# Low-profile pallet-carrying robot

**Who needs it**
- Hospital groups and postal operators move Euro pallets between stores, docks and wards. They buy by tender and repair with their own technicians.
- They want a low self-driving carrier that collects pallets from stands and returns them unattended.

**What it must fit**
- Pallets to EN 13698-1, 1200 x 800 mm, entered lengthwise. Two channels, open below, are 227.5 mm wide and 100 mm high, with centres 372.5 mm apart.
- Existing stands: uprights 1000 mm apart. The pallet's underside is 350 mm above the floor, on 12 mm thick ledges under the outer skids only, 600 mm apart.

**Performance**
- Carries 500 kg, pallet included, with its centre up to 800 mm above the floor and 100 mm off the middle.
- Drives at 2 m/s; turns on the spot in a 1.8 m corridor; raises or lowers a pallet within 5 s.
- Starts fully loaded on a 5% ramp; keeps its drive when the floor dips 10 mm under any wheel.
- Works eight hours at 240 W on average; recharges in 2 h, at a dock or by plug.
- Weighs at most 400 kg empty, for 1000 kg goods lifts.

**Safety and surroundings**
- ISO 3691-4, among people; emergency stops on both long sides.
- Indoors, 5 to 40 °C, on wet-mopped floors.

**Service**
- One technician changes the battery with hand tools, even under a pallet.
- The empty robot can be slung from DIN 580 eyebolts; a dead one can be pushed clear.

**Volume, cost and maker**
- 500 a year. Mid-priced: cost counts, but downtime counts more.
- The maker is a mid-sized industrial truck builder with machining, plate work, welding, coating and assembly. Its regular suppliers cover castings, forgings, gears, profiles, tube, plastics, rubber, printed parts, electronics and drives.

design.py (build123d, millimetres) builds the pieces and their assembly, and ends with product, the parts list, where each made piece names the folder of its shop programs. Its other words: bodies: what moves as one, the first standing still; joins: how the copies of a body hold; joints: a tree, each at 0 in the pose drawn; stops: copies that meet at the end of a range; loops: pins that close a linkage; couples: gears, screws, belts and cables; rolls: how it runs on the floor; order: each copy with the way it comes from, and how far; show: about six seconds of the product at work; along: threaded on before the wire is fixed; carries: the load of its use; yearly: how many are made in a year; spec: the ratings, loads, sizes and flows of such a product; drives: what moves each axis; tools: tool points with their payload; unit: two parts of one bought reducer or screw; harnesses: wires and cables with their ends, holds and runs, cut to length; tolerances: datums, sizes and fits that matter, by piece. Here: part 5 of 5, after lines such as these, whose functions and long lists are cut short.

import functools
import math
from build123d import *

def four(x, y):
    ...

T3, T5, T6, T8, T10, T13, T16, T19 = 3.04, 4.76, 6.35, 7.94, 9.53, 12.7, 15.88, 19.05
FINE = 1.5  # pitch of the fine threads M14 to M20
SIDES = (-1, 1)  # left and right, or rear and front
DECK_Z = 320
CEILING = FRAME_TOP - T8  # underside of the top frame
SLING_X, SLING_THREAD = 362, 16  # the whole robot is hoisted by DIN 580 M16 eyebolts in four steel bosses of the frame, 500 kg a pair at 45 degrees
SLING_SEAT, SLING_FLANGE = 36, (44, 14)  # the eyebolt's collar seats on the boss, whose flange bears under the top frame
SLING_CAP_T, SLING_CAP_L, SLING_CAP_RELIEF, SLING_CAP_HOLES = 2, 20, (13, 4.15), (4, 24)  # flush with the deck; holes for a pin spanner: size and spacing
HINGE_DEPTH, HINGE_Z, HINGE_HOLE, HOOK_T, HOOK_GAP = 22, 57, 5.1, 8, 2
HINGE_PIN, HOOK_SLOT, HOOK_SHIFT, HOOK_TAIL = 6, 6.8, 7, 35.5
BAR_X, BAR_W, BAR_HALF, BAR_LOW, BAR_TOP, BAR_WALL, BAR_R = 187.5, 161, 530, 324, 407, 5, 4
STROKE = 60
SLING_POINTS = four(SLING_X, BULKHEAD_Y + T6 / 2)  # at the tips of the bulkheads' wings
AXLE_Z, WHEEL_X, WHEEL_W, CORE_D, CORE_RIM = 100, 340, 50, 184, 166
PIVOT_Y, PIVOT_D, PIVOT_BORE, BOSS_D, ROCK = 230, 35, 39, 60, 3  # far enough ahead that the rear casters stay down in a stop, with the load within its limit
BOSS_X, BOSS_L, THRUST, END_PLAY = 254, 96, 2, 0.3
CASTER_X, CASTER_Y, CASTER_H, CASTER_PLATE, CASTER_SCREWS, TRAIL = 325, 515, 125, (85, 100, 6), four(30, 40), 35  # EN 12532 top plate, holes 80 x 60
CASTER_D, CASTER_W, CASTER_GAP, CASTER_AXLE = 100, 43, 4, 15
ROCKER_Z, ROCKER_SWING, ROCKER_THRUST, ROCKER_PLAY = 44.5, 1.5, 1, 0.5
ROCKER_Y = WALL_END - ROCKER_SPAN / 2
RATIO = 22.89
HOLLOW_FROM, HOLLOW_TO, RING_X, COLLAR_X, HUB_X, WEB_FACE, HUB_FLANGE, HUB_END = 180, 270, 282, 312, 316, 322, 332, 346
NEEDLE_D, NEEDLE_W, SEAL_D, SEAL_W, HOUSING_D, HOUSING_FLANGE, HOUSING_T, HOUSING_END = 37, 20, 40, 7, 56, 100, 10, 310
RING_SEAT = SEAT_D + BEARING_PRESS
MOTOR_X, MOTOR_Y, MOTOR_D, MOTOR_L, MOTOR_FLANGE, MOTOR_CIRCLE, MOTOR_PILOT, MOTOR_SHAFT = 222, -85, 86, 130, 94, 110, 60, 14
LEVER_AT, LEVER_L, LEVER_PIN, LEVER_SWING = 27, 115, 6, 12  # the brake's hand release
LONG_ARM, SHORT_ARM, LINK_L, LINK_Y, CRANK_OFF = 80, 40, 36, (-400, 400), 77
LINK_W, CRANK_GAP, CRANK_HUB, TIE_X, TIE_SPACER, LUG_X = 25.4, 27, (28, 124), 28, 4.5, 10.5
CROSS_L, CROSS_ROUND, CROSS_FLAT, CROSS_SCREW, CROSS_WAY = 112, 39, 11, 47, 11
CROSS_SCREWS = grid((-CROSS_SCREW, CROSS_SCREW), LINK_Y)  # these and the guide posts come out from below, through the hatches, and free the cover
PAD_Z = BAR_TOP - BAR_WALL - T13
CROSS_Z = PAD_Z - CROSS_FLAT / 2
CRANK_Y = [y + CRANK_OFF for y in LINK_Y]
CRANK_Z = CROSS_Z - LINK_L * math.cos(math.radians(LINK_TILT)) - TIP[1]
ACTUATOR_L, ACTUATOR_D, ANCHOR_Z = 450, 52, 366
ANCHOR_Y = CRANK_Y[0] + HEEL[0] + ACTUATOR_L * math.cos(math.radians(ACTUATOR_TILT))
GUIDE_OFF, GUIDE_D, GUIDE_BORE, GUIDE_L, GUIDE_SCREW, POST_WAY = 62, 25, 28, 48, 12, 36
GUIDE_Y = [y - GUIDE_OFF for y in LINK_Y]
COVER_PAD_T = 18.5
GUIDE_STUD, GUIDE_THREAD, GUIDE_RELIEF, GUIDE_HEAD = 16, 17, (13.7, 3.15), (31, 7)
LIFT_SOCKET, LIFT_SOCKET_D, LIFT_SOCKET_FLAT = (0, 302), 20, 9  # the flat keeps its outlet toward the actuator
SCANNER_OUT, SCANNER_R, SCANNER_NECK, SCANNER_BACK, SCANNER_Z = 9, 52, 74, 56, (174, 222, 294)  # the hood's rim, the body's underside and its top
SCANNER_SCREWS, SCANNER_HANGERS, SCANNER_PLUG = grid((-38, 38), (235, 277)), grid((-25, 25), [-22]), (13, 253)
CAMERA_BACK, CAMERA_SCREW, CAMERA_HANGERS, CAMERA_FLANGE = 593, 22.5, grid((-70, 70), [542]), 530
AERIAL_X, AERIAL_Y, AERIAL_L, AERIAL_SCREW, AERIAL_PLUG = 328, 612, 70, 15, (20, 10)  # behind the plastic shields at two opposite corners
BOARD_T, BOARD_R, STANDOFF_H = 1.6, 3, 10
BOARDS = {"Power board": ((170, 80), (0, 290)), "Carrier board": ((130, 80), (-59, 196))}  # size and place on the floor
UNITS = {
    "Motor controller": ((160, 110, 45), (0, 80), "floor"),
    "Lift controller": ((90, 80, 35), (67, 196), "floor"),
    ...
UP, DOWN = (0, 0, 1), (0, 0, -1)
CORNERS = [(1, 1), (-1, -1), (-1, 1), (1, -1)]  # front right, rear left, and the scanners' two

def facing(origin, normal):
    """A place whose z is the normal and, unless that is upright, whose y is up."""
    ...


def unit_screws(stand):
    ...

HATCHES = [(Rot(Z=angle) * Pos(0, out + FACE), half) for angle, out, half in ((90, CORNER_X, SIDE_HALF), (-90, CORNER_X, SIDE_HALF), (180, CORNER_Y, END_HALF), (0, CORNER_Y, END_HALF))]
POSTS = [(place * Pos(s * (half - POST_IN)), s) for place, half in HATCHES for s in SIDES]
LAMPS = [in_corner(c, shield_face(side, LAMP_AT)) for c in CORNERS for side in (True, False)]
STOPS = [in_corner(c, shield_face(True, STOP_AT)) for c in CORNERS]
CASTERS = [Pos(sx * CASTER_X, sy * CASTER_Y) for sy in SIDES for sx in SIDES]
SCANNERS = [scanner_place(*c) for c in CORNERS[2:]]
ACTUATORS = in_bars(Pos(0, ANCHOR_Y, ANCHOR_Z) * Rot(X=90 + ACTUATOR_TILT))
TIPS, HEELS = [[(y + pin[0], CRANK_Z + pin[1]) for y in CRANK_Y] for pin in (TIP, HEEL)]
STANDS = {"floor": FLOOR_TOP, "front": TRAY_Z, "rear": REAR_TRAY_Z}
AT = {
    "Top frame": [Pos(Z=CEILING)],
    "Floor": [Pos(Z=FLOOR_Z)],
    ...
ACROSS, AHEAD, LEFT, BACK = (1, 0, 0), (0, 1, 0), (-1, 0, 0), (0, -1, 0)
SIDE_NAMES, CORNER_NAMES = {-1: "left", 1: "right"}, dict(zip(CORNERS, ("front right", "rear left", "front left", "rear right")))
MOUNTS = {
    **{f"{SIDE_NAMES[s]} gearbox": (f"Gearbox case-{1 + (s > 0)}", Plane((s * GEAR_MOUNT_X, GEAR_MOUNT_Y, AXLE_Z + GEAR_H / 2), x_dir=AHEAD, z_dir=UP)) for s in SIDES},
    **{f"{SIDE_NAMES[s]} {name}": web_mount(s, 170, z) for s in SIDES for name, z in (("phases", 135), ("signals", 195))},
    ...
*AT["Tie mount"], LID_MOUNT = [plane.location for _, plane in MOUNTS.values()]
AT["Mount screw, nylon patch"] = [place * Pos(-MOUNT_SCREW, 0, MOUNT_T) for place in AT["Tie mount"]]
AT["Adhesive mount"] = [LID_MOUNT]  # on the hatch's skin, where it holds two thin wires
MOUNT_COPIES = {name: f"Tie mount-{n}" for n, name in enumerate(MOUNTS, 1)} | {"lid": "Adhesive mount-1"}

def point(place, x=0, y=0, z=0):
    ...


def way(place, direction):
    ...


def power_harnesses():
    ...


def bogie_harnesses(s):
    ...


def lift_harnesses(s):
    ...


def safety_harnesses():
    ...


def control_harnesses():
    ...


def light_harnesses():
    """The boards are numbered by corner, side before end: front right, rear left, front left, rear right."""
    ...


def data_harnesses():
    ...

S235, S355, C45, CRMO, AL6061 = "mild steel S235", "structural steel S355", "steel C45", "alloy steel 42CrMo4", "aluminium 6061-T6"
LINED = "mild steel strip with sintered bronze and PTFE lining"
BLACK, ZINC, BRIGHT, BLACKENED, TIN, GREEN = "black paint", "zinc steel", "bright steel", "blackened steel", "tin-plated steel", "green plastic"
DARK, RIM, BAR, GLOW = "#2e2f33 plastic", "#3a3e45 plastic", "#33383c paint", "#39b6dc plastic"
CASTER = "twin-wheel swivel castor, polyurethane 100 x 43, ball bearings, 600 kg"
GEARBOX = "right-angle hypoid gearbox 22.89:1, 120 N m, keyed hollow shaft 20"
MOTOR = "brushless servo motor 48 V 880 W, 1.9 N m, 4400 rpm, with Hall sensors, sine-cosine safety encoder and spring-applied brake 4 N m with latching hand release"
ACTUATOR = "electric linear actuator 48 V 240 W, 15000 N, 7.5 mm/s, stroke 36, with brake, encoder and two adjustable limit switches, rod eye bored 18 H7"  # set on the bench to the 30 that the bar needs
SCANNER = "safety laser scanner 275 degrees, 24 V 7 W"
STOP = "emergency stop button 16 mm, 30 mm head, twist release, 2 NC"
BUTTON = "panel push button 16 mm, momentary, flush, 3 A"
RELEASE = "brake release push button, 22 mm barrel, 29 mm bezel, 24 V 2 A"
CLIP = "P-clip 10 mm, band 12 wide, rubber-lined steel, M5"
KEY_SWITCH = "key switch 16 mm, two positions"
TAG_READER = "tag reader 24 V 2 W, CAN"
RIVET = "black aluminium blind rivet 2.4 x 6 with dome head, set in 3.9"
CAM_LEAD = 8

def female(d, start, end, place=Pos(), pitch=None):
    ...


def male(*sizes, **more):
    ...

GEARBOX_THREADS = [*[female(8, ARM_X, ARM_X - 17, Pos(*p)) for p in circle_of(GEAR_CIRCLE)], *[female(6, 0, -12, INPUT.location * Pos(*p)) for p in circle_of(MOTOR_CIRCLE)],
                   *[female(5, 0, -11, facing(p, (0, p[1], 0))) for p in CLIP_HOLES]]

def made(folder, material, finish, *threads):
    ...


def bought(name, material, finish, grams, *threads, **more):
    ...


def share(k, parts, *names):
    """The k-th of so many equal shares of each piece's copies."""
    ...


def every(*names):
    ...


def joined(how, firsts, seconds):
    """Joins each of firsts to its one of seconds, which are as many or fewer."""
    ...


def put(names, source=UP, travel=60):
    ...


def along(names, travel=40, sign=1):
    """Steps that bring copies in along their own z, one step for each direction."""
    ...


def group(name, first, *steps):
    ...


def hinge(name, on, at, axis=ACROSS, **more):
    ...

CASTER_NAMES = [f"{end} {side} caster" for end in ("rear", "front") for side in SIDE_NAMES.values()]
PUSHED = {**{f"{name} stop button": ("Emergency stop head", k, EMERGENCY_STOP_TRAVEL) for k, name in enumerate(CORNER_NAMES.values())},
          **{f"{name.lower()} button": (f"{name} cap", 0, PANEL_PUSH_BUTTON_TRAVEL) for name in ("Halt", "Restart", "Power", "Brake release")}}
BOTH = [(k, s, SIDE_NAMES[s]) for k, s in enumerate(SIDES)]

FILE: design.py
def bodies():
    found = {"frame": every("Top frame"), "rear rocker": every("Rocker beam", "Rocker riser", "Caster shelf", "Rocker bush") + share(0, 2, "Caster plate", "Caster screw", "Caster nut")}
    for k, _, side in BOTH:
        clips = share(k, 2, "Circlip")
        found |= {
            f"{side} bogie": [*share(k, 2, "Bogie arm", "Bogie boss", "Caster seat", "Pivot bush", "Ballast plate", "Ballast screw", "Gearbox case", "Motor stator", "Motor brake", "Motor encoder",
                                     "Motor screw", "Bearing housing", "Housing screw", "Needle bearing", "Shaft seal", "Cable clip", "Clip liner", "Clip screw, thread lock"),
                              *share(2 + k, 4, "Caster plate", "Caster screw", "Caster nut"), f"Tie mount-{k + 1}", f"Mount screw, nylon patch-{k + 1}"],
            f"{side} brake lever": share(k, 2, "Brake lever"),
            f"{side} wheel": share(k, 2, "Gear shaft", "Gearbox output", "Needle inner ring", "Shaft bushing", "Long key", "Short key", "Inner lock washer", "Inner lock nut", "Wheel hub",
                                   "Wheel core", "Wheel tread", "Wheel bolt, thread lock", "Hub lock washer", "Hub lock nut"),
            f"{side} rotor": share(k, 2, "Motor rotor", "Motor key", "Gearbox pinion"),
            f"{side} lift": share(k, 2, "Bar cover", "Cover pad", "Rear nose", "Front nose", "Cross pin", "Cross pin screw", "Guide post"),
            f"{side} actuator": share(k, 2, "Actuator case"),
            f"{side} actuator rod": share(k, 2, "Actuator rod", "Rod bush"),
        }
        for j, end in enumerate(("rear", "front")):
            found[f"{side} {end} crank"] = [*share(2 * k + j, 4, "Crank hub", "Crank plate", "Crank bush", "Tie pin", "Tie spacer", "Link pin"), clips[2 + j], clips[4 + j]]
            found[f"{side} {end} link"] = share(2 * k + j, 4, "Lift link", "Link bush")
            found[f"{side} tie rod {j + 1}"] = share(2 * k + j, 4, "Tie rod", "Tie bush")
    for k, name in enumerate(CASTER_NAMES):
        found |= {f"{name} swivel": share(k, 4, "Caster fork"), f"{name} wheel": share(k, 4, "Caster wheel")}
    return found | {name: [f"{piece}-{k + 1}"] for name, (piece, k, _) in PUSHED.items()}


def joints():
    found = [hinge("rear rocker", "frame", (0, -ROCKER_Y, ROCKER_Z), AHEAD, range=[-ROCKER_SWING, ROCKER_SWING], holds_by="load")]  # rocks on uneven ground only
    for k, s, side in BOTH:
        x = s * BAR_X
        found += [
            hinge(f"{side} bogie", "frame", (s * (BOSS_X + BOSS_L / 2), PIVOT_Y, AXLE_Z), range=[-ROCK, ROCK], holds_by="load"),  # rocks on uneven ground only
            hinge(f"{side} wheel", f"{side} bogie", (s * WHEEL_X, 0, AXLE_Z), LEFT),
            hinge(f"{side} rotor", f"{side} bogie", (s * MOTOR_X, MOTOR_Y, AXLE_Z), AHEAD),
            hinge(f"{side} brake lever", f"{side} bogie", point(AT["Brake lever"][k]), range=[0, LEVER_SWING], holds_by=share(k, 2, "Brake lever", "Motor brake")),
            {"name": f"{side} lift", "type": "slide", "on": "frame", "moves": f"{side} lift", "at": [x, GUIDE_Y[0], PAD_Z], "axis": UP, "range": [0, STROKE]},
            hinge(f"{side} actuator", "frame", (x, ANCHOR_Y, ANCHOR_Z)),
            {"name": f"{side} actuator rod", "type": "slide", "on": f"{side} actuator", "moves": f"{side} actuator rod", "at": point(ACTUATORS[k], z=ACTUATOR_L - 40),
             "axis": way(ACTUATORS[k], UP), "range": [0, STROKE * SHORT_ARM / LONG_ARM]},
        ]
        for j, end in enumerate(("rear", "front")):
            found += [hinge(f"{side} {end} crank", "frame", (x, CRANK_Y[j], CRANK_Z), LEFT), hinge(f"{side} {end} link", f"{side} {end} crank", (x, *TIPS[j])),
                      hinge(f"{side} tie rod {j + 1}", f"{side} rear crank", (x + SIDES[j] * (TIE_X + T13 / 2), *HEELS[0]))]
    for name, place, on in zip(CASTER_NAMES, CASTERS, ("rear rocker", "rear rocker", "left bogie", "right bogie")):
        found += [hinge(f"{name} swivel", on, point(place, z=CASTER_H - 15), UP), hinge(f"{name} wheel", f"{name} swivel", point(place, 0, -TRAIL, CASTER_D / 2), LEFT)]
    return found + [{"name": name, "type": "slide", "on": "frame", "moves": name, "at": point(AT[piece][k]), "axis": way(AT[piece][k], DOWN), "range": [0, travel]}
                    for name, (piece, k, travel) in PUSHED.items()]


def loops():
    found = []
    for _, s, side in BOTH:
        x = s * BAR_X
        found.append({"between": [f"{side} actuator rod", f"{side} rear crank"], "at": [x, *HEELS[0]], "axis": ACROSS})
        for j, end in enumerate(("rear", "front")):
            found += [{"between": [f"{side} {end} link", f"{side} lift"], "at": [x, LINK_Y[j], CROSS_Z], "axis": ACROSS},
                      {"between": [f"{side} tie rod {j + 1}", f"{side} front crank"], "at": [x + SIDES[j] * (TIE_X + T13 / 2), *HEELS[1]], "axis": ACROSS}]
    return found


SHIELDS, HATCH_COPIES = every("Corner shield", "Control shield", "Scanner shield"), every("Side hatch", "Rear hatch", "Front hatch")

POST_COPIES = [f"{SIDE_NAMES[s].title()} post-{k // 2 + 1}" for k, (_, s) in enumerate(POSTS)]
TRAY_NUTS = {"Rear tray": every("Tray nut")[:len(unit_screws("rear"))], "Front tray": every("Tray nut")[len(unit_screws("rear")):] + every("Block nut")}


def joins():
    pairs = {  # MIG fillets on steel, TIG on the bar covers
        "weld": [("Web", "Top frame"), ("Web", "Floor"), ("Bulkhead", "Top frame"), ("Bulkhead", "Floor"), ("End wall", "Bulkhead"), ("End wall", "Top frame"), ("Lifting boss", "Top frame"),
                 ("Lifting boss", "Bulkhead"), ("Pivot socket", "Web"), ("Pivot socket", "Pivot bracket"), ("Pivot bracket", "Web"), ("Pivot bracket", "Top frame"), ("Stop plate", "Pivot bracket"),
                 ("Battery stop", "Floor"), ("Battery cradle", "Battery stop"), ("Battery cradle", "Bulkhead"), ("Rocker riser", "Rocker beam"), ("Caster shelf", "Rocker riser"),
                 ("Bogie boss", "Bogie arm"), ("Caster seat", "Bogie arm"), ("Channel end", "Lift channel"), ("Anchor lug", "Lift channel"), ("Guide block", "Lift channel"),
                 ("Crank plate", "Crank hub"), ("Cover pad", "Bar cover"), ("Rear nose", "Bar cover"), ("Front nose", "Bar cover")],
        "press": [("Pivot bush", "Bogie boss"), ("Rocker bush", "Rocker beam"), ("Needle bearing", "Bearing housing"), ("Shaft seal", "Bearing housing"), ("Crank bush", "Crank hub"), ("Link bush", "Lift link"),
                  ("Tie bush", "Tie rod"), ("Rod bush", "Actuator rod"), ("Guide bush", "Guide block"), ("Needle inner ring", "Gear shaft"), ("Cradle nut", "Battery cradle"), ("Channel nut", "Deck")],
        "glue": [("Grip pad", "Deck"), ("Adhesive mount", "Rear hatch"), ("Wide window trim", "Web"), ("Narrow window trim", "Web"), ("Control panel", "Control shield"), ("Camera window", "Front hatch")],
        "overmould": [("Wheel tread", "Wheel core")], "snap": [("Blanking plug", "Rear hatch")],
    }
    return [*[join for how, names in pairs.items() for a, b in names for join in joined(how, every(a), every(b))],
            *[[web, bulkhead, "weld"] for web in every("Web") for bulkhead in every("Bulkhead")],
            *[[bearer, wall, "weld"] for bearer in every("Rocker bearer") for wall in share(0, 2, "End wall")],
            *joined("press", every("Latch receptacle"), POST_COPIES), *joined("press", every("Cover nut"), POST_COPIES),
            *joined("press", every("Hanger nut"), every("Scanner bracket", "Camera bracket")), *[join for name, nuts in TRAY_NUTS.items() for join in joined("press", nuts, every(name))],
            *joined("glue", every("Long edge trim"), every("Bulkhead")), *joined("glue", every("Corner light strip"), SHIELDS[:2]),
            *joined("glue", every("Lamp lens"), SHIELDS), *joined("glue", every("Stop cup"), SHIELDS), *joined("glue", every("Range sensor"), SHIELDS),
            *joined("glue", every("Hinge hook"), HATCH_COPIES), *joined("glue", every("Side rib", "End rib"), HATCH_COPIES),
            *joined("glue", every("Side light strip", "End light strip"), HATCH_COPIES)]


def caster_steps(k):
    nuts = share(k, 4, "Caster nut")
    return [put(share(k, 4, "Caster plate", "Caster fork", "Caster wheel"), DOWN, 100), put(nuts[:2], BACK, 30), put(nuts[2:], AHEAD, 30), put(share(k, 4, "Caster screw"), UP, 35)]


def frame_steps():
    steps = [{"put": every("Floor")}, put(every("Web")), put(every("Bulkhead")), *[put(share(k, 2, "End wall"), (0, s, 0)) for k, s, _ in BOTH]]
    for k, s, _ in BOTH:
        steps += [put(share(k, 2, name), (s, 0, 0), 200) for name in ("Pivot socket", "Pivot bracket", "Stop plate")]
    steps += [put(every("Rocker bearer"), DOWN), group("top frame", every("Top frame"), put(every("Lifting boss"), DOWN))]  # the bearers are welded against a spacer
    steps += [put(every("Battery stop")), group("cradle", every("Battery cradle"), *along(every("Cradle nut"))), put(["@cradle"], BACK, 400), put(["@top frame"])]
    steps += [*along(every("Long edge trim"), 20), *along(every("Pivot pin"), 300), *along(every("Pivot bolt, thread lock", "Buffer", "Battery buffer"))]
    return [*steps, {"put": every("Wide window trim", "Narrow window trim"), "in_place": "wound"}]


def rocker_steps():
    return [group("rear rocker", every("Rocker beam"), put(every("Rocker riser")), put(every("Caster shelf")), *along(every("Rocker bush")), *caster_steps(0), *caster_steps(1)),
            put(["@rear rocker"], DOWN, 150), put(every("Rocker pin"), BACK, 200), put(every("Rocker circlip"), AHEAD, 10)]


def bogie_steps(k, s, side):
    out, back, own = (s, 0, 0), (-s, 0, 0), lambda *names: share(k, 2, *names)
    return [group(f"{side} bogie", own("Bogie arm"), put(own("Bogie boss"), out), put(own("Caster seat"), DOWN, 100), *along(own("Pivot bush")),
                  group(f"{side} housing", own("Bearing housing"), put(own("Needle bearing"), out), put(own("Shaft seal"), out)), put([f"@{side} housing"], out),
                  group(f"{side} motor", own("Motor stator", "Motor rotor", "Motor brake", "Brake lever", "Motor encoder"), *along(own("Motor key"))),
                  group(f"{side} gear unit", own("Gearbox case", "Gearbox output", "Gearbox pinion"), put([f"@{side} motor"], BACK),
                        *along(own("Motor screw")), put([*own("Cable clip", "Clip liner"), f"Tie mount-{k + 1}"]), put([*own("Clip screw, thread lock"), f"Mount screw, nylon patch-{k + 1}"])),
                  put([f"@{side} gear unit"], back), put(own("Housing screw"), out),
                  *caster_steps(2 + k),
                  *[put([plate], out) for plate in own("Ballast plate")], put(own("Ballast screw"), out, 80),
                  group(f"{side} shaft", own("Gear shaft"), put(own("Needle inner ring"), back, 160), put(own("Shaft bushing"), back, 130), *along(own("Long key"))),
                  put([f"@{side} shaft"], out, 200), put(own("Inner lock washer"), back), put(own("Inner lock nut"), back), *along(own("Short key"), 15),
                  group(f"{side} wheel", own("Wheel core"), {"put": own("Wheel tread"), "in_place": "poured"}, put(own("Wheel hub"), out), put(own("Wheel bolt, thread lock"), back)),  # the tread is moulded on its core
                  put([f"@{side} wheel"], out), put(own("Hub lock washer"), out), put(own("Hub lock nut"), out)),
            put([f"@{side} bogie"], out, 320), put(own("Bogie retainer"), out), put(own("Bogie bolt, thread lock"), out)]


def mount_steps():
    """The mounts on the webs come down through the top frame's window."""
    on_web = lambda k: [name for name, (on, _) in MOUNTS.items() if on == f"Web-{k + 1}"]
    ways = [*[(on_web(k), [[-60 * s, 0, 0], [0, 0, 300]]) for k, s, _ in BOTH],
            *[([name for name in MOUNTS if name.startswith(end) and "stop" not in name], [[0, 0, -30], [0, 300 * s, 0]]) for end, s in zip(("rear", "front"), SIDES)],
            *[([name for name in MOUNTS if name.endswith(f"{side} stop")], [[0, 0, -20], [300 * s, 0, 0]]) for _, s, side in BOTH],
            (["hatch", "horn"], [[60, 0, 0], [0, 0, -200]]), (["well"], [[0, 30, 0], [0, 0, 300]])]
    return [*[{"put": [MOUNT_COPIES[name].replace("Tie mount", piece) for name in names], "path": path} for names, path in ways for piece in ("Tie mount", "Mount screw, nylon patch")],
            *[{"put": share(k, 2, piece), "path": [[0, 0, -AERIAL_L - 10], [0, -100 * s, 0]]} for k, s, _ in BOTH for piece in ("Aerial", "Aerial screw, nylon patch")]]


def electrics_steps():
    screws, standing, first = {}, {}, 0
    for on in STANDS:
        screws[on], standing[on] = every("Unit screw, nylon patch")[first:(first := first + len(unit_screws(on)))], every(*[name for name in UNITS if UNITS[name][2] == on])
    return [put(standing["floor"] + every("Contactor"), UP, 300), put(screws["floor"]), put(every("Standoff")), put(every(*BOARDS), UP, 300), put(every("Board screw")),
            group("rear tray", every("Rear tray"), *along(TRAY_NUTS["Rear tray"]), put(standing["rear"], UP, 150), put(screws["rear"])), put(["@rear tray"], BACK, 320),
            group("charging block", every("Charging block"), put(every("Charging contact"), DOWN), put(every("Contact screw"), DOWN), put(every("Contact sleeve")), put(every("Terminal nut"))),
            group("front tray", every("Front tray"), *along(TRAY_NUTS["Front tray"]),
                  put(["@charging block"], DOWN), put(every("Block screw"), DOWN), put(standing["front"], UP, 150), put(screws["front"])),
            put(["@front tray"], AHEAD, 320),
            *[{"put": share(k, 4, "Tray screw, thread lock"), "path": [[-20 * sx, 0, 0], [0, 320 * sy, 0]]} for k, (sy, sx) in enumerate(four(1, 1))]]


def sensor_steps():
    hangers, steps = every("Hanger screw"), []
    for k, place in enumerate(SCANNERS):
        steps += [group(f"scanner {k + 1}", share(k, 2, "Scanner bracket"), put(share(k, 3, "Hanger nut"), DOWN), put(share(k, 2, "Safety scanner", "Scanner window"), way(place, AHEAD)),
                        *along(share(k, 2, "Scanner screw, thread lock"))),
                  put([f"@scanner {k + 1}"], way(place, AHEAD), 160), put(hangers[2 * k:2 * k + 2])]
    return [*steps, group("cameras", every("Camera bracket"), put(share(2, 3, "Hanger nut"), DOWN), *along(every("Depth camera")), *along(every("Camera screw"), 20)), put(["@cameras"], AHEAD, 120), put(hangers[4:])]


def post_steps():
    steps = []
    for k, (place, _) in enumerate(POSTS):
        steps += [group(f"post {k + 1}", [POST_COPIES[k]], *along(share(k, 8, "Cover nut", "Latch receptacle", "Hinge pin", "Stay pin", "Hinge nut"), 20)),
                  put([f"@post {k + 1}"], way(place, AHEAD), 150), *along(share(k, 8, "Post screw, thread lock"), 15)]
    return steps


def cover_steps():
    steps = [*[put([rim], (sx * 0.7071, sy * 0.7071, 0), 220) for rim, (sx, sy) in zip(every("Corner rim", "Scanner rim"), CORNERS)],
             *[put([rim], way(place, AHEAD)) for rim, (place, _) in zip(every("Side rim", "End rim"), HATCHES)],
             put(every("Rim screw"), DOWN, 15)]
    for k, (sx, sy) in enumerate(CORNERS):
        out, own = (sx * 0.7071, sy * 0.7071, 0), lambda *names: share(k, 4, *names)
        buttons = [put([f"Push button-{n}", f"{cap} cap-1"], out) for n, cap in enumerate(("Halt", "Restart", "Power"), 1)]
        panel = [group("control panel", every("Control panel"), *buttons, put(every("Key switch", "Switch key"), out), *along(every("Button nut"), sign=-1), *along(every("Key switch nut"))), put(["@control panel"], out, 80)]
        lamps = [step for j in (2 * k, 2 * k + 1) for step in (
            group(f"lamp {j + 1}", share(j, 8, "Lamp lens"), *along(share(j, 8, "Proximity board"), sign=-1), *along(share(j, 8, "Lens screw"))), put([f"@lamp {j + 1}"], way(LAMPS[j], DOWN), 30))]
        steps += [put([every("Corner bumper", "Scanner bumper")[k]], out, 220), *along(own("Bumper screw")),
                  group(f"stop {k + 1}", own("Stop cup"), *along(own("Emergency stop button", "Emergency stop head"), 60), *along(own("Emergency stop nut"), sign=-1), *along(own("Emergency stop contacts"), sign=-1)),
                  group(f"shield {k + 1}", [SHIELDS[k]], put(own("Range sensor"), UP, 80), *lamps, put([f"@stop {k + 1}"], way(STOPS[k], UP)),
                        *along(every("Corner light strip")[k:k + 1]), *(panel if k == 1 else [])),
                  put([f"@shield {k + 1}"], out, 220), *along(own("Shield screw"))]
    return steps


def bar_steps(k, side):
    own, clips, cranks = lambda *names: share(k, 2, *names), share(k, 2, "Circlip"), []
    for j in (0, 1):
        one, n = lambda *names: share(2 * k + j, 4, *names), 2 * k + j + 1
        cranks += [group(f"link {n}", one("Lift link"), put(one("Link bush"), ACROSS), put(one("Cross pin"), ACROSS, 90)),
                   group(f"tie rod {n}", one("Tie rod"), *along(one("Tie bush"))),
                   group(f"crank {n}", one("Crank hub"), *[put([plate], (s, 0, 0)) for s, plate in zip(SIDES, one("Crank plate"))], *along(one("Crank bush")),
                         put([f"@link {n}"]), put(one("Link pin"), LEFT, 70), put([clips[4 + j]], ACROSS, 10))]
    rear, front = 2 * k + 1, 2 * k + 2
    return [*cranks,
            group(f"{side} linkage", own("Actuator case", "Actuator rod"), put(own("Rod bush"), ACROSS),
                  put([f"@crank {rear}"]), put([f"@tie rod {rear}"], DOWN), put([f"@crank {front}"]), put([f"@tie rod {front}"], DOWN),
                  put(own("Tie spacer"), DOWN), put(own("Tie pin"), LEFT, 100), put(clips[2:4], ACROSS, 10)),
            group(f"{side} cover", own("Bar cover"), put(own("Cover pad"), DOWN, 90), put(own("Rear nose"), BACK), put(own("Front nose"), AHEAD)),
            group(f"{side} bar", own("Lift channel"), put(own("Anchor lug", "Guide block"), UP, 80), *along(own("Channel end")), put(own("Guide bush")), put([f"@{side} linkage"], UP, 90),
                  put(own("Crank pin", "Anchor pin"), LEFT, 160), put([*clips[:2], clips[6]], ACROSS, 10), put(own("Lift socket"), UP, 100), put(own("Lift socket nut"), DOWN),
                  put(own("Guide slide")), *along(own("Guide screw"))),
            put([f"@{side} bar"]), put(own("Channel screw"), UP, 100), put([f"@{side} cover"], UP, 90), *closing_steps(k, SIDES[k])]


def closing_steps(k, s):
    """A cover's posts and screws go in from below: the front post through the side hatch, the others through the end hatches and the end walls' gates."""
    posts, screws = share(k, 2, "Guide post"), share(k, 2, "Cross pin screw")
    return [{"put": posts[:1], "path": [[0, 0, -50], [-4 * s, 0, 0], [0, 0, -75], [-25 * s, 0, 0], [0, -250, 0]]},
            {"put": posts[1:], "path": [[0, 0, -100], [130 * s, 0, 0], [0, -60, 0], [0, 0, -25], [200 * s, 0, 0]]},
            *[{"put": [copy], "path": [[0, 0, -130], [-s * CROSS_SCREW - x, 0, 0], [0, math.copysign(300, y), 0]]} for copy, (x, y) in zip(screws, CROSS_SCREWS)]]


def hatch_steps():
    fittings = {2: [*along(every("Type plate", "Legend plate", "Blanking plug", "Adhesive mount")), *along(every("Plate rivet", "Rivet mandrel")),
                    *along(every("Brake release button", "Brake release cap")), *along(every("Brake release nut")), *along(every("Tag reader", "Reader cap", "Reader cap screw")),
                    *along(every("Reader screw")), *along(every("Reader nut")), *along(every("Reader socket"), 60), *along(every("Reader socket nut"))],
                3: along(every("Camera window"), sign=-1)}
    steps = []
    for k, (place, _) in enumerate(HATCHES):
        swing = {"at": point(place, 0, -HINGE_DEPTH, HINGE_Z), "axis": way(place, LEFT), "angle": 60}
        tilted = place * Rot(X=-swing["angle"])
        steps += [group(f"hatch {k + 1}", [HATCH_COPIES[k]], put(share(k, 4, "Hinge hook") + every("Side rib", "End rib")[2 * k:2 * k + 2], way(place, BACK)),
                        *along([every("Side light strip", "End light strip")[k]], 60), *fittings.get(k, [])),
                  {"put": [f"@hatch {k + 1}"], "turn": swing, "path": [way(tilted, (0, -HOOK_SHIFT, 0)), way(tilted, (0, 0, 12)), way(tilted, (0, 25, 0)), way(place, (0, 120, 0))]},
                  *along(every("Quarter-turn stud", "Button latch")[2 * k:2 * k + 2], 60)]
    return steps


def both(joint, left, right=None):
    return {f"left {joint}": left, f"right {joint}": left if right is None else right}


product = {
    "name": "Low-profile pallet transport AMR",
    "yearly": 500,
    "pieces": {  # screws into metal that have no lock nut go in with thread lock; those through plastics have a nylon patch
        "Top frame": made("top_frame", S355, BLACK),
        "Floor": made("floor", S355, BLACK),
        "Web": made("web", S355, BLACK),
        "Bulkhead": made("bulkhead", S355, BLACK),
        "End wall": made("end_wall", S355, BLACK),
        "Lifting boss": made("lifting_boss", S355, BLACK, female(SLING_THREAD, -SLING_FLANGE[1], DECK_Z - SLING_CAP_T - CEILING)),
        "Rocker bearer": made("rocker_bearer", S355, BLACK),
        "Rocker beam": made("rocker_beam", S355, BLACK),
        "Rocker riser": made("rocker_riser", S355, BLACK),
        "Caster shelf": made("caster_shelf", S355, BLACK),
        "Rocker bush": bought("flanged composite bush 16 x 18 x 17, flange 24", LINED, TIN, 8),
        "Rocker pin": made("rocker_pin", CRMO, BRIGHT),
        "Rocker circlip": bought("shaft circlip DIN 471 16 x 1, groove 15.2 x 1.1", "spring steel", "blackened spring steel", 0.756, flexible=True),
        "Battery stop": made("battery_stop", S355, BLACK),
        "Battery cradle": made("battery_cradle", S235, BLACK),
        "Cradle nut": {"bought": "CLINCH M6"},
        "Pivot socket": made("pivot_socket", S355, BLACK),
        "Pivot bracket": made("pivot_bracket", S235, BLACK),
        "Stop plate": made("stop_plate", S355, BLACK),
        "Pivot pin": made("pivot_pin", CRMO, BRIGHT),
        "Pivot bolt, thread lock": bought("hexagon bolt DIN 933 M10 x 25, 8.8, 17 across flats", "steel", ZINC, 26, male(10, 0, -25)),
        "Buffer": bought("rubber stop buffer 25 x 20, M6 x 10 stud", "rubber", "black rubber", 20, male(6, 0, -10)),
        "Caster plate": bought(CASTER, "steel", ZINC, 750),
        "Caster fork": bought(CASTER, "steel", ZINC, 1000),
        "Caster wheel": bought(CASTER, "cast iron with polyurethane tread", "#a98d72 plastic", 950),
        "Caster screw": {"bought": "ISO4762 M8x30"},
        "Caster nut": {"bought": "ISO7040 M8"},
        "Bogie arm": made("bogie_arm", S355, ZINC),
        "Bogie boss": made("bogie_boss", S355, ZINC),
        "Caster seat": made("caster_seat", S355, ZINC),
        "Pivot bush": bought("flanged composite bush 35 x 39 x 26, flange 47", LINED, TIN, 53),
        "Bogie retainer": made("bogie_retainer", C45, ZINC),
        "Bogie bolt, thread lock": bought("hexagon bolt DIN 933 M10 x 25, 8.8, 17 across flats", "steel", ZINC, 26, male(10, 0, -25)),
        "Ballast plate": made("ballast_plate", S235, ZINC),
        "Ballast screw": {"bought": "ISO4762 M10x60"},
        "Gearbox case": bought(GEARBOX, "aluminium", "#8d949b paint", 2600, *GEARBOX_THREADS),
        "Gearbox output": bought(GEARBOX, "steel", BRIGHT, 1300),
        "Gearbox pinion": bought(GEARBOX, "steel", BRIGHT, 300),
        "Motor stator": bought(MOTOR, "steel", BLACK, 3000),
        "Motor rotor": bought(MOTOR, "steel", BRIGHT, 1300),
        "Motor brake": bought(MOTOR, "steel", ZINC, 900),
        "Brake lever": bought(MOTOR, "steel", ZINC, 110),
        "Motor encoder": bought(MOTOR, "pa6", "black plastic", 80),
        "Motor key": bought("parallel key DIN6885 A 5 x 5 x 20, steel C45", "steel", BRIGHT, 4),
        "Motor screw": {"bought": "ISO4762 M6x20"},
        "Bearing housing": made("bearing_housing", C45, BLACKENED),
        "Housing screw": {"bought": "ISO4762 M8x40"},
        "Needle bearing": bought("needle roller bearing NK28/20 C3, 28 x 37 x 20", "bearing steel", BRIGHT, 52),
        "Needle inner ring": bought("needle bearing inner ring IR 22 x 28 x 30", "bearing steel", BRIGHT, 54),
        "Shaft seal": bought("rotary shaft seal 28 x 40 x 7, type A, nbr", "rubber", "black rubber", 10),
        "Gear shaft": made("gear_shaft", CRMO, BRIGHT),
        "Shaft bushing": made("shaft_bushing", C45, BLACKENED),
        "Long key": bought("parallel key DIN6885 A 6 x 6 x 50, steel C45", "steel", BRIGHT, 14),
        "Short key": bought("parallel key DIN6885-3 B 6 x 4 x 22, steel C45", "steel", BRIGHT, 4),
        "Inner lock washer": bought("wedge-locking washer pair M12, wide", "steel", ZINC, 9),
        "Inner lock nut": bought("all-metal flange lock nut M12, 19 across flats", "steel", ZINC, 22, female(12, 0, 12)),
        "Wheel hub": made("wheel_hub", C45, BLACKENED),
        "Wheel core": made("wheel_core", "ductile iron", "grey paint"),
        "Wheel tread": made("wheel_tread", "TPU", "#a98d72 plastic"),  # polyurethane, 92 Shore A
        "Wheel bolt, thread lock": bought("wheel bolt M14 x 1.5, 60 degree cone seat, 10.9, 17 across flats", "steel", ZINC, 55, male(14, -7, -24, pitch=FINE)),
        "Hub lock washer": bought("wedge-locking washer pair M14, wide", "steel", ZINC, 14),
        "Hub lock nut": bought("all-metal flange lock nut M14, 22 across flats", "steel", ZINC, 34, female(14, 0, 14)),  # at 85 N m the shaft's collar takes 54 N m of the hub's torque by friction
        "Cable clip": bought(CLIP, "zinc steel", ZINC, 5.4),
        "Clip liner": bought(CLIP, "rubber", "black rubber", 1.1, flexible=True),
        "Clip screw, thread lock": {"bought": "ISO4762 M5x10"},
        "Battery": bought("lithium-ion battery 48 V 40 Ah with BMS protection, thermistor, charge gauge on CAN, switched output on an SB175 socket, and handle", "aluminium", "#2f4f7f paint", 15000),
        "Battery buffer": bought("rubber stop buffer 25 x 20, M6 x 10 stud", "rubber", "black rubber", 20, male(6, 0, -10)),
        "Battery screw, thread lock": {"bought": "ISO4762 M6x16"},
        "Motor controller": bought("two-channel brushless servo controller 48 V, 2 x 60 A peak, CAN, with 24 V logic supply and fused 15 A output", "aluminium", "aluminium", 1100),
        "Lift controller": bought("two-channel actuator controller 48 V, 2 x 10 A, CAN, synchronising, with brake outputs and two-channel safe-off of motors and brakes", "aluminium", "aluminium", 350),
        "Computer": bought("fanless industrial computer 24 V 45 W", "aluminium", BLACK, 900),
        "Router": bought("wireless router 24 V 7 W, four ports, two SMA aerial sockets", "abs", "white plastic", 200),
        "Safety controller": bought("safety controller 24 V, ten two-channel inputs, speed monitor for two sine-cosine encoders, twenty safe outputs", "pc", "yellow plastic", 700),
        "Sounder": bought("electronic sounder 24 V 2.4 W, 95 dB at 1 m, sealed", "abs", "black plastic", 60),
        "Main fuse": bought("bolt-down fuse 63 A 58 V, slow, in holder", "pa6", "black plastic", 90),
        "Isolator": bought("rotary battery isolator switch 48 V 200 A", "pa6", "red plastic", 350),
        "Fuse block": bought("distribution block 58 V with negative bar and fuses 3 A, 10 A, 35 A, 35 A", "pa6", "grey plastic", 380),
        "Converter": bought("DC converter 48 V to 24 V 200 W", "aluminium", "aluminium", 450),
        "Charging socket": bought("charging socket 48 V 50 A on a foot", "pc", "blue plastic", 90),
        "Precharge relay": bought("safety relay, 24 V 1.5 W coil, two force-guided contacts in series 60 V 3 A, mirror contact", "pa6", "yellow plastic", 130),
        "Precharge resistor": bought("aluminium-housed resistor 68 ohm 50 W, with solder tags", "aluminium", "aluminium", 35),
        "Contactor": bought("DC contactor 48 V 100 A, 24 V coil with suppressor, mirror contact", "pa6", "black plastic", 380),
        "Unit screw, nylon patch": {"bought": "ISO4762 M4x8"},
        "Tray nut": {"bought": "CLINCH M4"},
        "Standoff": bought("hexagon standoff M3 x 10, male-female, 5.5 across flats, brass", "brass", "brass", 2, male(3, 0, -6), female(3, STANDOFF_H, 3)),
        "Power board": made("power_board", "FR4", GREEN),
        "Carrier board": made("carrier_board", "FR4", GREEN),
        "Board screw": {"bought": "ISO4762 M3x6"},
        "Rear tray": made("rear_tray", S235, ZINC),
        "Front tray": made("front_tray", S235, ZINC),

        "Tray screw, thread lock": {"bought": "ISO4762 M6x10"},
        "Charging block": made("charging_block", "acetal (POM)", "black plastic"),
        "Block screw": {"bought": "ISO7380 M5x16"},
        "Block nut": {"bought": "CLINCH M5"},
        "Charging contact": made("charging_contact", "copper", "nickel"),
        "Contact screw": {"bought": "ISO10642 M6x35"},
        "Contact sleeve": made("contact_sleeve", "brass C360", "nickel"),
        "Terminal nut": {"bought": "ISO7040 M6"},
        "Scanner bracket": made("scanner_bracket", S235, ZINC),
        "Safety scanner": bought(SCANNER, "aluminium", "yellow paint", 1000, *[female(5, 0, -10, facing((x, -SCANNER_BACK, z), (0, -1, 0))) for x, z in SCANNER_SCREWS]),
        "Scanner window": bought(SCANNER, "pc", "#0c0c0e plastic", 150),
        "Scanner screw, thread lock": {"bought": "ISO4762 M5x12"},
        "Camera bracket": made("camera_bracket", S235, ZINC),
        "Depth camera": bought("stereo depth camera 90 x 25 x 25, USB-C", "aluminium", "aluminium", 75, *[female(3, 0, 6, Pos(s * CAMERA_SCREW)) for s in SIDES]),
        "Camera screw": {"bought": "ISO4762 M3x6"},
        "Hanger screw": {"bought": "ISO10642 M6x16"},
        "Hanger nut": {"bought": "CLINCH M6"},
        "Aerial": bought("stub aerial 2.4 and 5 GHz on a foot, SMA socket", "abs", "black plastic", 20),
        "Aerial screw, nylon patch": {"bought": "ISO7380 M5x8"},
        "Tie mount": bought("screw-on cable tie mount 23 x 12, hole 5.5", "pa66", "black plastic", 0.7),
        "Mount screw, nylon patch": {"bought": "ISO7380 M5x8"},
        "Adhesive mount": bought("self-adhesive cable tie mount 19 x 19", "pa66", "white plastic", 1),
        "Long edge trim": bought("adhesive-lined edge trim for 6 mm plate, 185 long", "pvc", "black plastic", 4),
        "Wide window trim": bought("adhesive-lined EPDM edge trim for 6 mm plate, 310 long", "rubber", "black rubber", 7, flexible=True),
        "Narrow window trim": bought("adhesive-lined EPDM edge trim for 6 mm plate, 266 long", "rubber", "black rubber", 6, flexible=True),
        "Left post": made("left_post", S235, BLACK),
        "Right post": made("right_post", S235, BLACK),
        "Post screw, thread lock": {"bought": "ISO4762 M6x10"},
        "Cover nut": {"bought": "CLINCH M5"},
        "Hinge nut": {"bought": "ISO7040 M5"},
        **{name: bought("shoulder screw 6 x 12, M5, ISO 7379, 12.9", "alloy steel 12.9", BLACKENED, 6.4, male(5, 0, -9.5)) for name in ("Hinge pin", "Stay pin")},
        "Latch receptacle": bought("press-in receptacle for 6 mm spiral-cam studs", "steel", ZINC, 9, female(6, -T3, 10, pitch=CAM_LEAD)),
        "Corner rim": made("corner_rim", "ABS", RIM),
        "Scanner rim": made("scanner_rim", "ABS", RIM),
        "Side rim": made("side_rim", "ABS", RIM),
        "End rim": made("end_rim", "ABS", RIM),
        "Rim screw": {"bought": "ISO7380 M5x12"},
        "Corner bumper": made("corner_bumper", "TPU", DARK),
        "Scanner bumper": made("scanner_bumper", "TPU", DARK),
        "Bumper screw": {"bought": "ISO4762 M5x10"},
        "Corner shield": made("corner_shield", "ABS", DARK),
        "Control shield": made("control_shield", "ABS", DARK),
        "Scanner shield": made("scanner_shield", "ABS", DARK),
        "Shield screw": {"bought": "ISO4762 M5x10"},
        "Lamp lens": made("lamp_lens", "PC", "white plastic"),
        "Proximity board": made("proximity_board", "FR4", GREEN),
        "Lens screw": {"bought": "TAPPING 2.9x9.5"},
        "Range sensor": bought("sealed time-of-flight range sensor with cover glass and lead, 3.3 V 0.1 W, I2C, 1.2 m", "pc", "black plastic", 2),
        "Stop cup": made("stop_cup", "ABS", "yellow plastic"),
        "Emergency stop button": bought(STOP, "pa6", "black plastic", 5, male(16, -9.5, -0.5, pitch=1)),
        "Emergency stop head": bought(STOP, "pa6", "red plastic", 6),
        "Emergency stop nut": bought(STOP, "pa6", "grey plastic", 1.5, female(16, -5.9, -2, pitch=1)),
        "Emergency stop contacts": bought(STOP, "pa6", "grey plastic", 5),
        "Control panel": made("control_panel", "ABS", "black plastic"),
        "Push button": bought(BUTTON, "stainless steel 304", "stainless steel", 13.7, male(16, 0, -15, pitch=1)),
        "Halt cap": bought(BUTTON, "stainless steel 304", "red paint", 2.3),
        "Restart cap": bought(BUTTON, "stainless steel 304", "grey paint", 2.3),
        "Power cap": bought(BUTTON, "stainless steel 304", "#d8f0c8 paint", 2.3),
        "Key switch": bought(KEY_SWITCH, "zinc", "black paint", 18, male(16, 0, -12, pitch=1)),
        "Switch key": bought(KEY_SWITCH, "brass", "nickel", 10),
        "Button nut": bought(BUTTON, "nickel brass", "nickel", 2.4, female(16, -2, -5, pitch=1)),
        "Key switch nut": bought("panel nut M16 x 1, brass", "brass", "nickel", 3, female(16, 0, 3, pitch=1)),
        "Side hatch": made("side_hatch", "ABS", DARK),
        "Rear hatch": made("rear_hatch", "ABS", DARK),
        "Front hatch": made("front_hatch", "ABS", DARK),
        "Hinge hook": made("hinge_hook", "ABS", "black plastic"),
        "Side rib": made("side_rib", "ABS", "black plastic"),
        "End rib": made("end_rib", "ABS", "black plastic"),
        "Quarter-turn stud": bought("quarter-turn spiral-cam stud 6 x 16", "steel", BLACKENED, 9, male(6, -6, -16, pitch=CAM_LEAD)),
        "Button latch": bought("button latch with spiral-cam stud 6 x 16", "stainless steel", "stainless steel", 14, male(6, -6, -16, pitch=CAM_LEAD)),
        "Side light strip": bought("LED strip in diffuser, 612 long, 24 V 4 W", "pc", GLOW, 30),
        "End light strip": bought("LED strip in diffuser, 306 long, 24 V 2 W", "pc", GLOW, 15),
        "Corner light strip": bought("LED strip in diffuser, 64 long, 24 V 1 W", "pc", GLOW, 3),
        "Camera window": made("camera_window", "acrylic", "clear"),
        "Type plate": made("type_plate", "aluminium 5052-H32", "#1673b9 paint"),
        "Plate rivet": bought(RIVET, "aluminium AlMg3.5", BLACK, 0.08, set=True),
        "Rivet mandrel": bought(RIVET, "mild steel", ZINC, 0.1),
        "Legend plate": bought("legend plate 30 x 45 for 22 mm buttons", "aluminium", BLACK, 2),
        "Blanking plug": bought("hole plug 20 mm, domed head 25", "pa66", "black plastic", 1.5),
        "Brake release button": bought(RELEASE, "stainless steel", "stainless steel", 28, male(22, 0, -12, pitch=1)),
        "Brake release cap": bought(RELEASE, "pc", "#1688b5 plastic", 3),
        "Brake release nut": bought("panel nut M22 x 1, brass", "brass", "nickel", 4, female(22, 0, 3, pitch=1)),
        "Tag reader": bought(TAG_READER, "aluminium", "#d9d9dc paint", 380),
        "Reader cap": bought(TAG_READER, "pa6", "black plastic", 10),
        "Reader cap screw": bought(TAG_READER, "stainless steel", "stainless steel", 1),
        "Reader screw": {"bought": "ISO7380 M4x25"},
        "Reader nut": {"bought": "ISO10511 M4"},
        "Reader socket": bought("M8 panel feed-through, 4 pins", "brass", "black paint", 7, male(8, 0, -16, pitch=1)),
        "Reader socket nut": bought("panel nut M8 x 1, brass", "brass", "nickel", 1, female(8, 0, 2.5, pitch=1)),
        "Deck": made("deck", AL6061, "#b7bac3 paint"),
        "Deck screw": {"bought": "ISO10642 M8x16"},
        "Hoist plug": {"bought": "ISO4026 M8x8"},
        "Boss cap": made("boss_cap", "acetal (POM)", "#b7bac3 plastic", male(SLING_THREAD, -SLING_CAP_RELIEF[1], -SLING_CAP_L)),
        "Grip pad": made("grip_pad", "rubber NBR", "#56585c plastic"),
        "Lift channel": made("lift_channel", S355, BLACK),
        "Channel screw": {"bought": "ISO4762 M6x20"},
        "Channel nut": {"bought": "CLINCH M6"},
        "Channel end": made("channel_end", S235, BLACK),
        "Anchor lug": made("anchor_lug", S355, BLACK),
        "Crank hub": made("crank_hub", S355, ZINC),
        "Crank plate": made("crank_plate", S355, ZINC),
        "Crank bush": bought("flanged composite bush 16 x 18 x 17, flange 24", LINED, TIN, 8),
        "Lift link": made("lift_link", S355, ZINC),
        "Link bush": bought("wrapped composite bush 16 x 18 x 25", LINED, TIN, 10),
        "Tie rod": made("tie_rod", S355, ZINC),
        "Tie bush": bought("wrapped composite bush 16 x 18 x 12", LINED, TIN, 5),
        "Tie spacer": made("tie_spacer", "acetal (POM)", "white plastic"),
        "Crank pin": made("crank_pin", CRMO, BRIGHT),
        "Tie pin": made("tie_pin", CRMO, BRIGHT),
        "Link pin": made("link_pin", CRMO, BRIGHT),
        "Anchor pin": made("crank_pin", CRMO, BRIGHT),
        "Circlip": bought("shaft circlip DIN 471 16 x 1, groove 15.2 x 1.1", "spring steel", "blackened spring steel", 0.756, flexible=True),
        "Cross pin": made("cross_pin", CRMO, BRIGHT),
        "Cross pin screw": {"bought": "ISO4762 M6x20"},
        "Actuator case": bought(ACTUATOR, "steel", "#8d949b paint", 3900),
        "Actuator rod": bought(ACTUATOR, "steel", "chrome", 450),
        "Rod bush": bought("wrapped composite bush 16 x 18 x 25", LINED, TIN, 10),
        "Lift socket": bought("M17 angled panel feed-through socket, 8 pins, M20 x 1.5 barrel with flat", "brass", "nickel", 90, male(LIFT_SOCKET_D, 0, -20, pitch=FINE)),
        "Lift socket nut": bought("lock nut M20 x 1.5, brass, 24 across flats", "brass", "nickel", 5, female(LIFT_SOCKET_D, 0, 3, pitch=FINE)),
        "Guide block": made("guide_block", S355, BLACK),
        "Guide bush": bought("wrapped composite bush 25 x 28 x 15", LINED, TIN, 14),
        "Guide slide": made("guide_slide", "acetal (POM)", "black plastic"),
        "Guide screw": {"bought": "ISO7380 M6x20"},
        "Guide post": made("guide_post", C45, "nickel", male(GUIDE_STUD, GUIDE_RELIEF[1], GUIDE_THREAD, pitch=FINE)),
        "Bar cover": made("bar_cover", "aluminium 6063-T6", BAR),
        "Cover pad": made("cover_pad", AL6061, BAR, female(GUIDE_STUD, -COVER_PAD_T, 0, Pos(0, -GUIDE_OFF), FINE)),
        "Rear nose": made("rear_nose", "aluminium A356", BAR),
        "Front nose": made("front_nose", "aluminium A356", BAR),
    },
    "bodies": bodies(),
    "joins": joins(),
    "tolerances": {"Bearing housing": {"features": [{"at": [0, 0, RING_X + NEEDLE_W / 2], "size": "JS6"}]},  # 37 M6
                   "Gear shaft": {"features": [{"at": [0, RING_SEAT / 2, RING_X + NEEDLE_W / 2], "size": "h5"}]}},  # 22 k5
    "joints": joints(),
    "loops": loops(),
    "couples": [{"follows": f"{side} rotor", "drive": f"{side} wheel", "ratio": s * RATIO, "between": share(k, 2, "Gearbox pinion", "Gearbox output"), "unit": True} for k, s, side in BOTH],
    "stops": [stop for k, _, side in BOTH for stop in (
        {"joint": f"{side} lift", "at": 0, "between": [f"Cover pad-{2 * k + 1}", f"Guide block-{k + 1}"]},
        {"joint": f"{side} lift", "at": STROKE, "between": [f"Guide post-{2 * k + 1}", f"Guide block-{k + 1}"]},
        *[{"joint": f"{side} bogie", "at": s * ROCK, "between": [f"Bogie arm-{k + 1}", buffer]} for s, buffer in zip(SIDES, share(k, 2, "Buffer"))])]
    + [{"joint": "rear rocker", "at": -s * ROCKER_SWING, "between": ["Rocker beam-1", f"End wall-{k + 1}"]} for k, s, _ in BOTH],
    "drives": [drive for k, _, side in BOTH for drive in (
        {"joint": f"{side} wheel", "by": share(k, 2, "Motor stator", "Motor rotor"), "rated": 40, "peak": 100, "speed": 1146, "brake": True},
        {"joint": f"{side} lift", "by": share(k, 2, "Actuator case", "Actuator rod"), "rated": 4900, "peak": 5800, "speed": 15, "brake": True})],
    # Limit of the load's centre, on the type plate: 150 off the deck's middle up to 800 above the floor, 100 up to 1000, and 50 up to 1200.
    # Within it the rear casters stay down in the hardest stop, 2.4 m/s2. The pallet travels on the rubber pads; with the bars raised the robot only creeps.
    "tools": [{"on": f"Bar cover-{k + 1}", "at": [s * BAR_X, 0, BAR_TOP], "payload_kg": 250} for k, s, _ in BOTH],  # the two bars share the 500 kg pallet
    "rolls": {"along": AHEAD, "wheels": [*[[f"{side} wheel", f"Wheel tread-{k + 1}"] for k, _, side in BOTH],
                                         *[[f"{name} wheel", *share(k, 4, "Caster wheel")] for k, name in enumerate(CASTER_NAMES)]]},
    "carries": [{"on": every("Bar cover"), "newtons": 4900}],
    "harnesses": [*power_harnesses(), *[h for s in SIDES for h in bogie_harnesses(s) + lift_harnesses(s)], *safety_harnesses(), *control_harnesses(), *light_harnesses(), *data_harnesses()],
    "order": [*frame_steps(), *mount_steps(), *rocker_steps(), *[step for side in BOTH for step in bogie_steps(*side)], *electrics_steps(), *post_steps(), *sensor_steps(), *cover_steps(),
              group("deck", every("Deck"), put(every("Channel nut"), DOWN)), put(["@deck"]), put(every("Deck screw", "Hoist plug", "Boss cap")),
              *[step for k, _, side in BOTH for step in bar_steps(k, side)],
              put(every("Battery"), BACK, 480), {"put": every("Battery screw, thread lock"), "path": [[0, 0, 20], [0, -150, 0]]},
              *hatch_steps(), put(every("Grip pad"))],
    "show": [{"move": {"roll": 500}, "seconds": 1.5}, {"move": both("lift", STROKE), "seconds": 1.5}, {"move": {"roll": 0}, "seconds": 1.5}, {"move": both("lift", 0), "seconds": 1.5}],
    "spec": {"size": [920, 1350, 407], "grams": 315000, "volts": 48, "watts": 240, "run_hours": 8,
             "mates": [[boss, f"M{SLING_THREAD}"] for boss in every("Lifting boss")],
             "loads": [{"on": boss, "newtons": 3500, "way": [math.copysign(0.5, -x), math.copysign(0.5, -y), 0.707]} for boss, (x, y) in zip(every("Lifting boss"), SLING_POINTS)]},  # a sling's leg at the eyebolts' rating
}
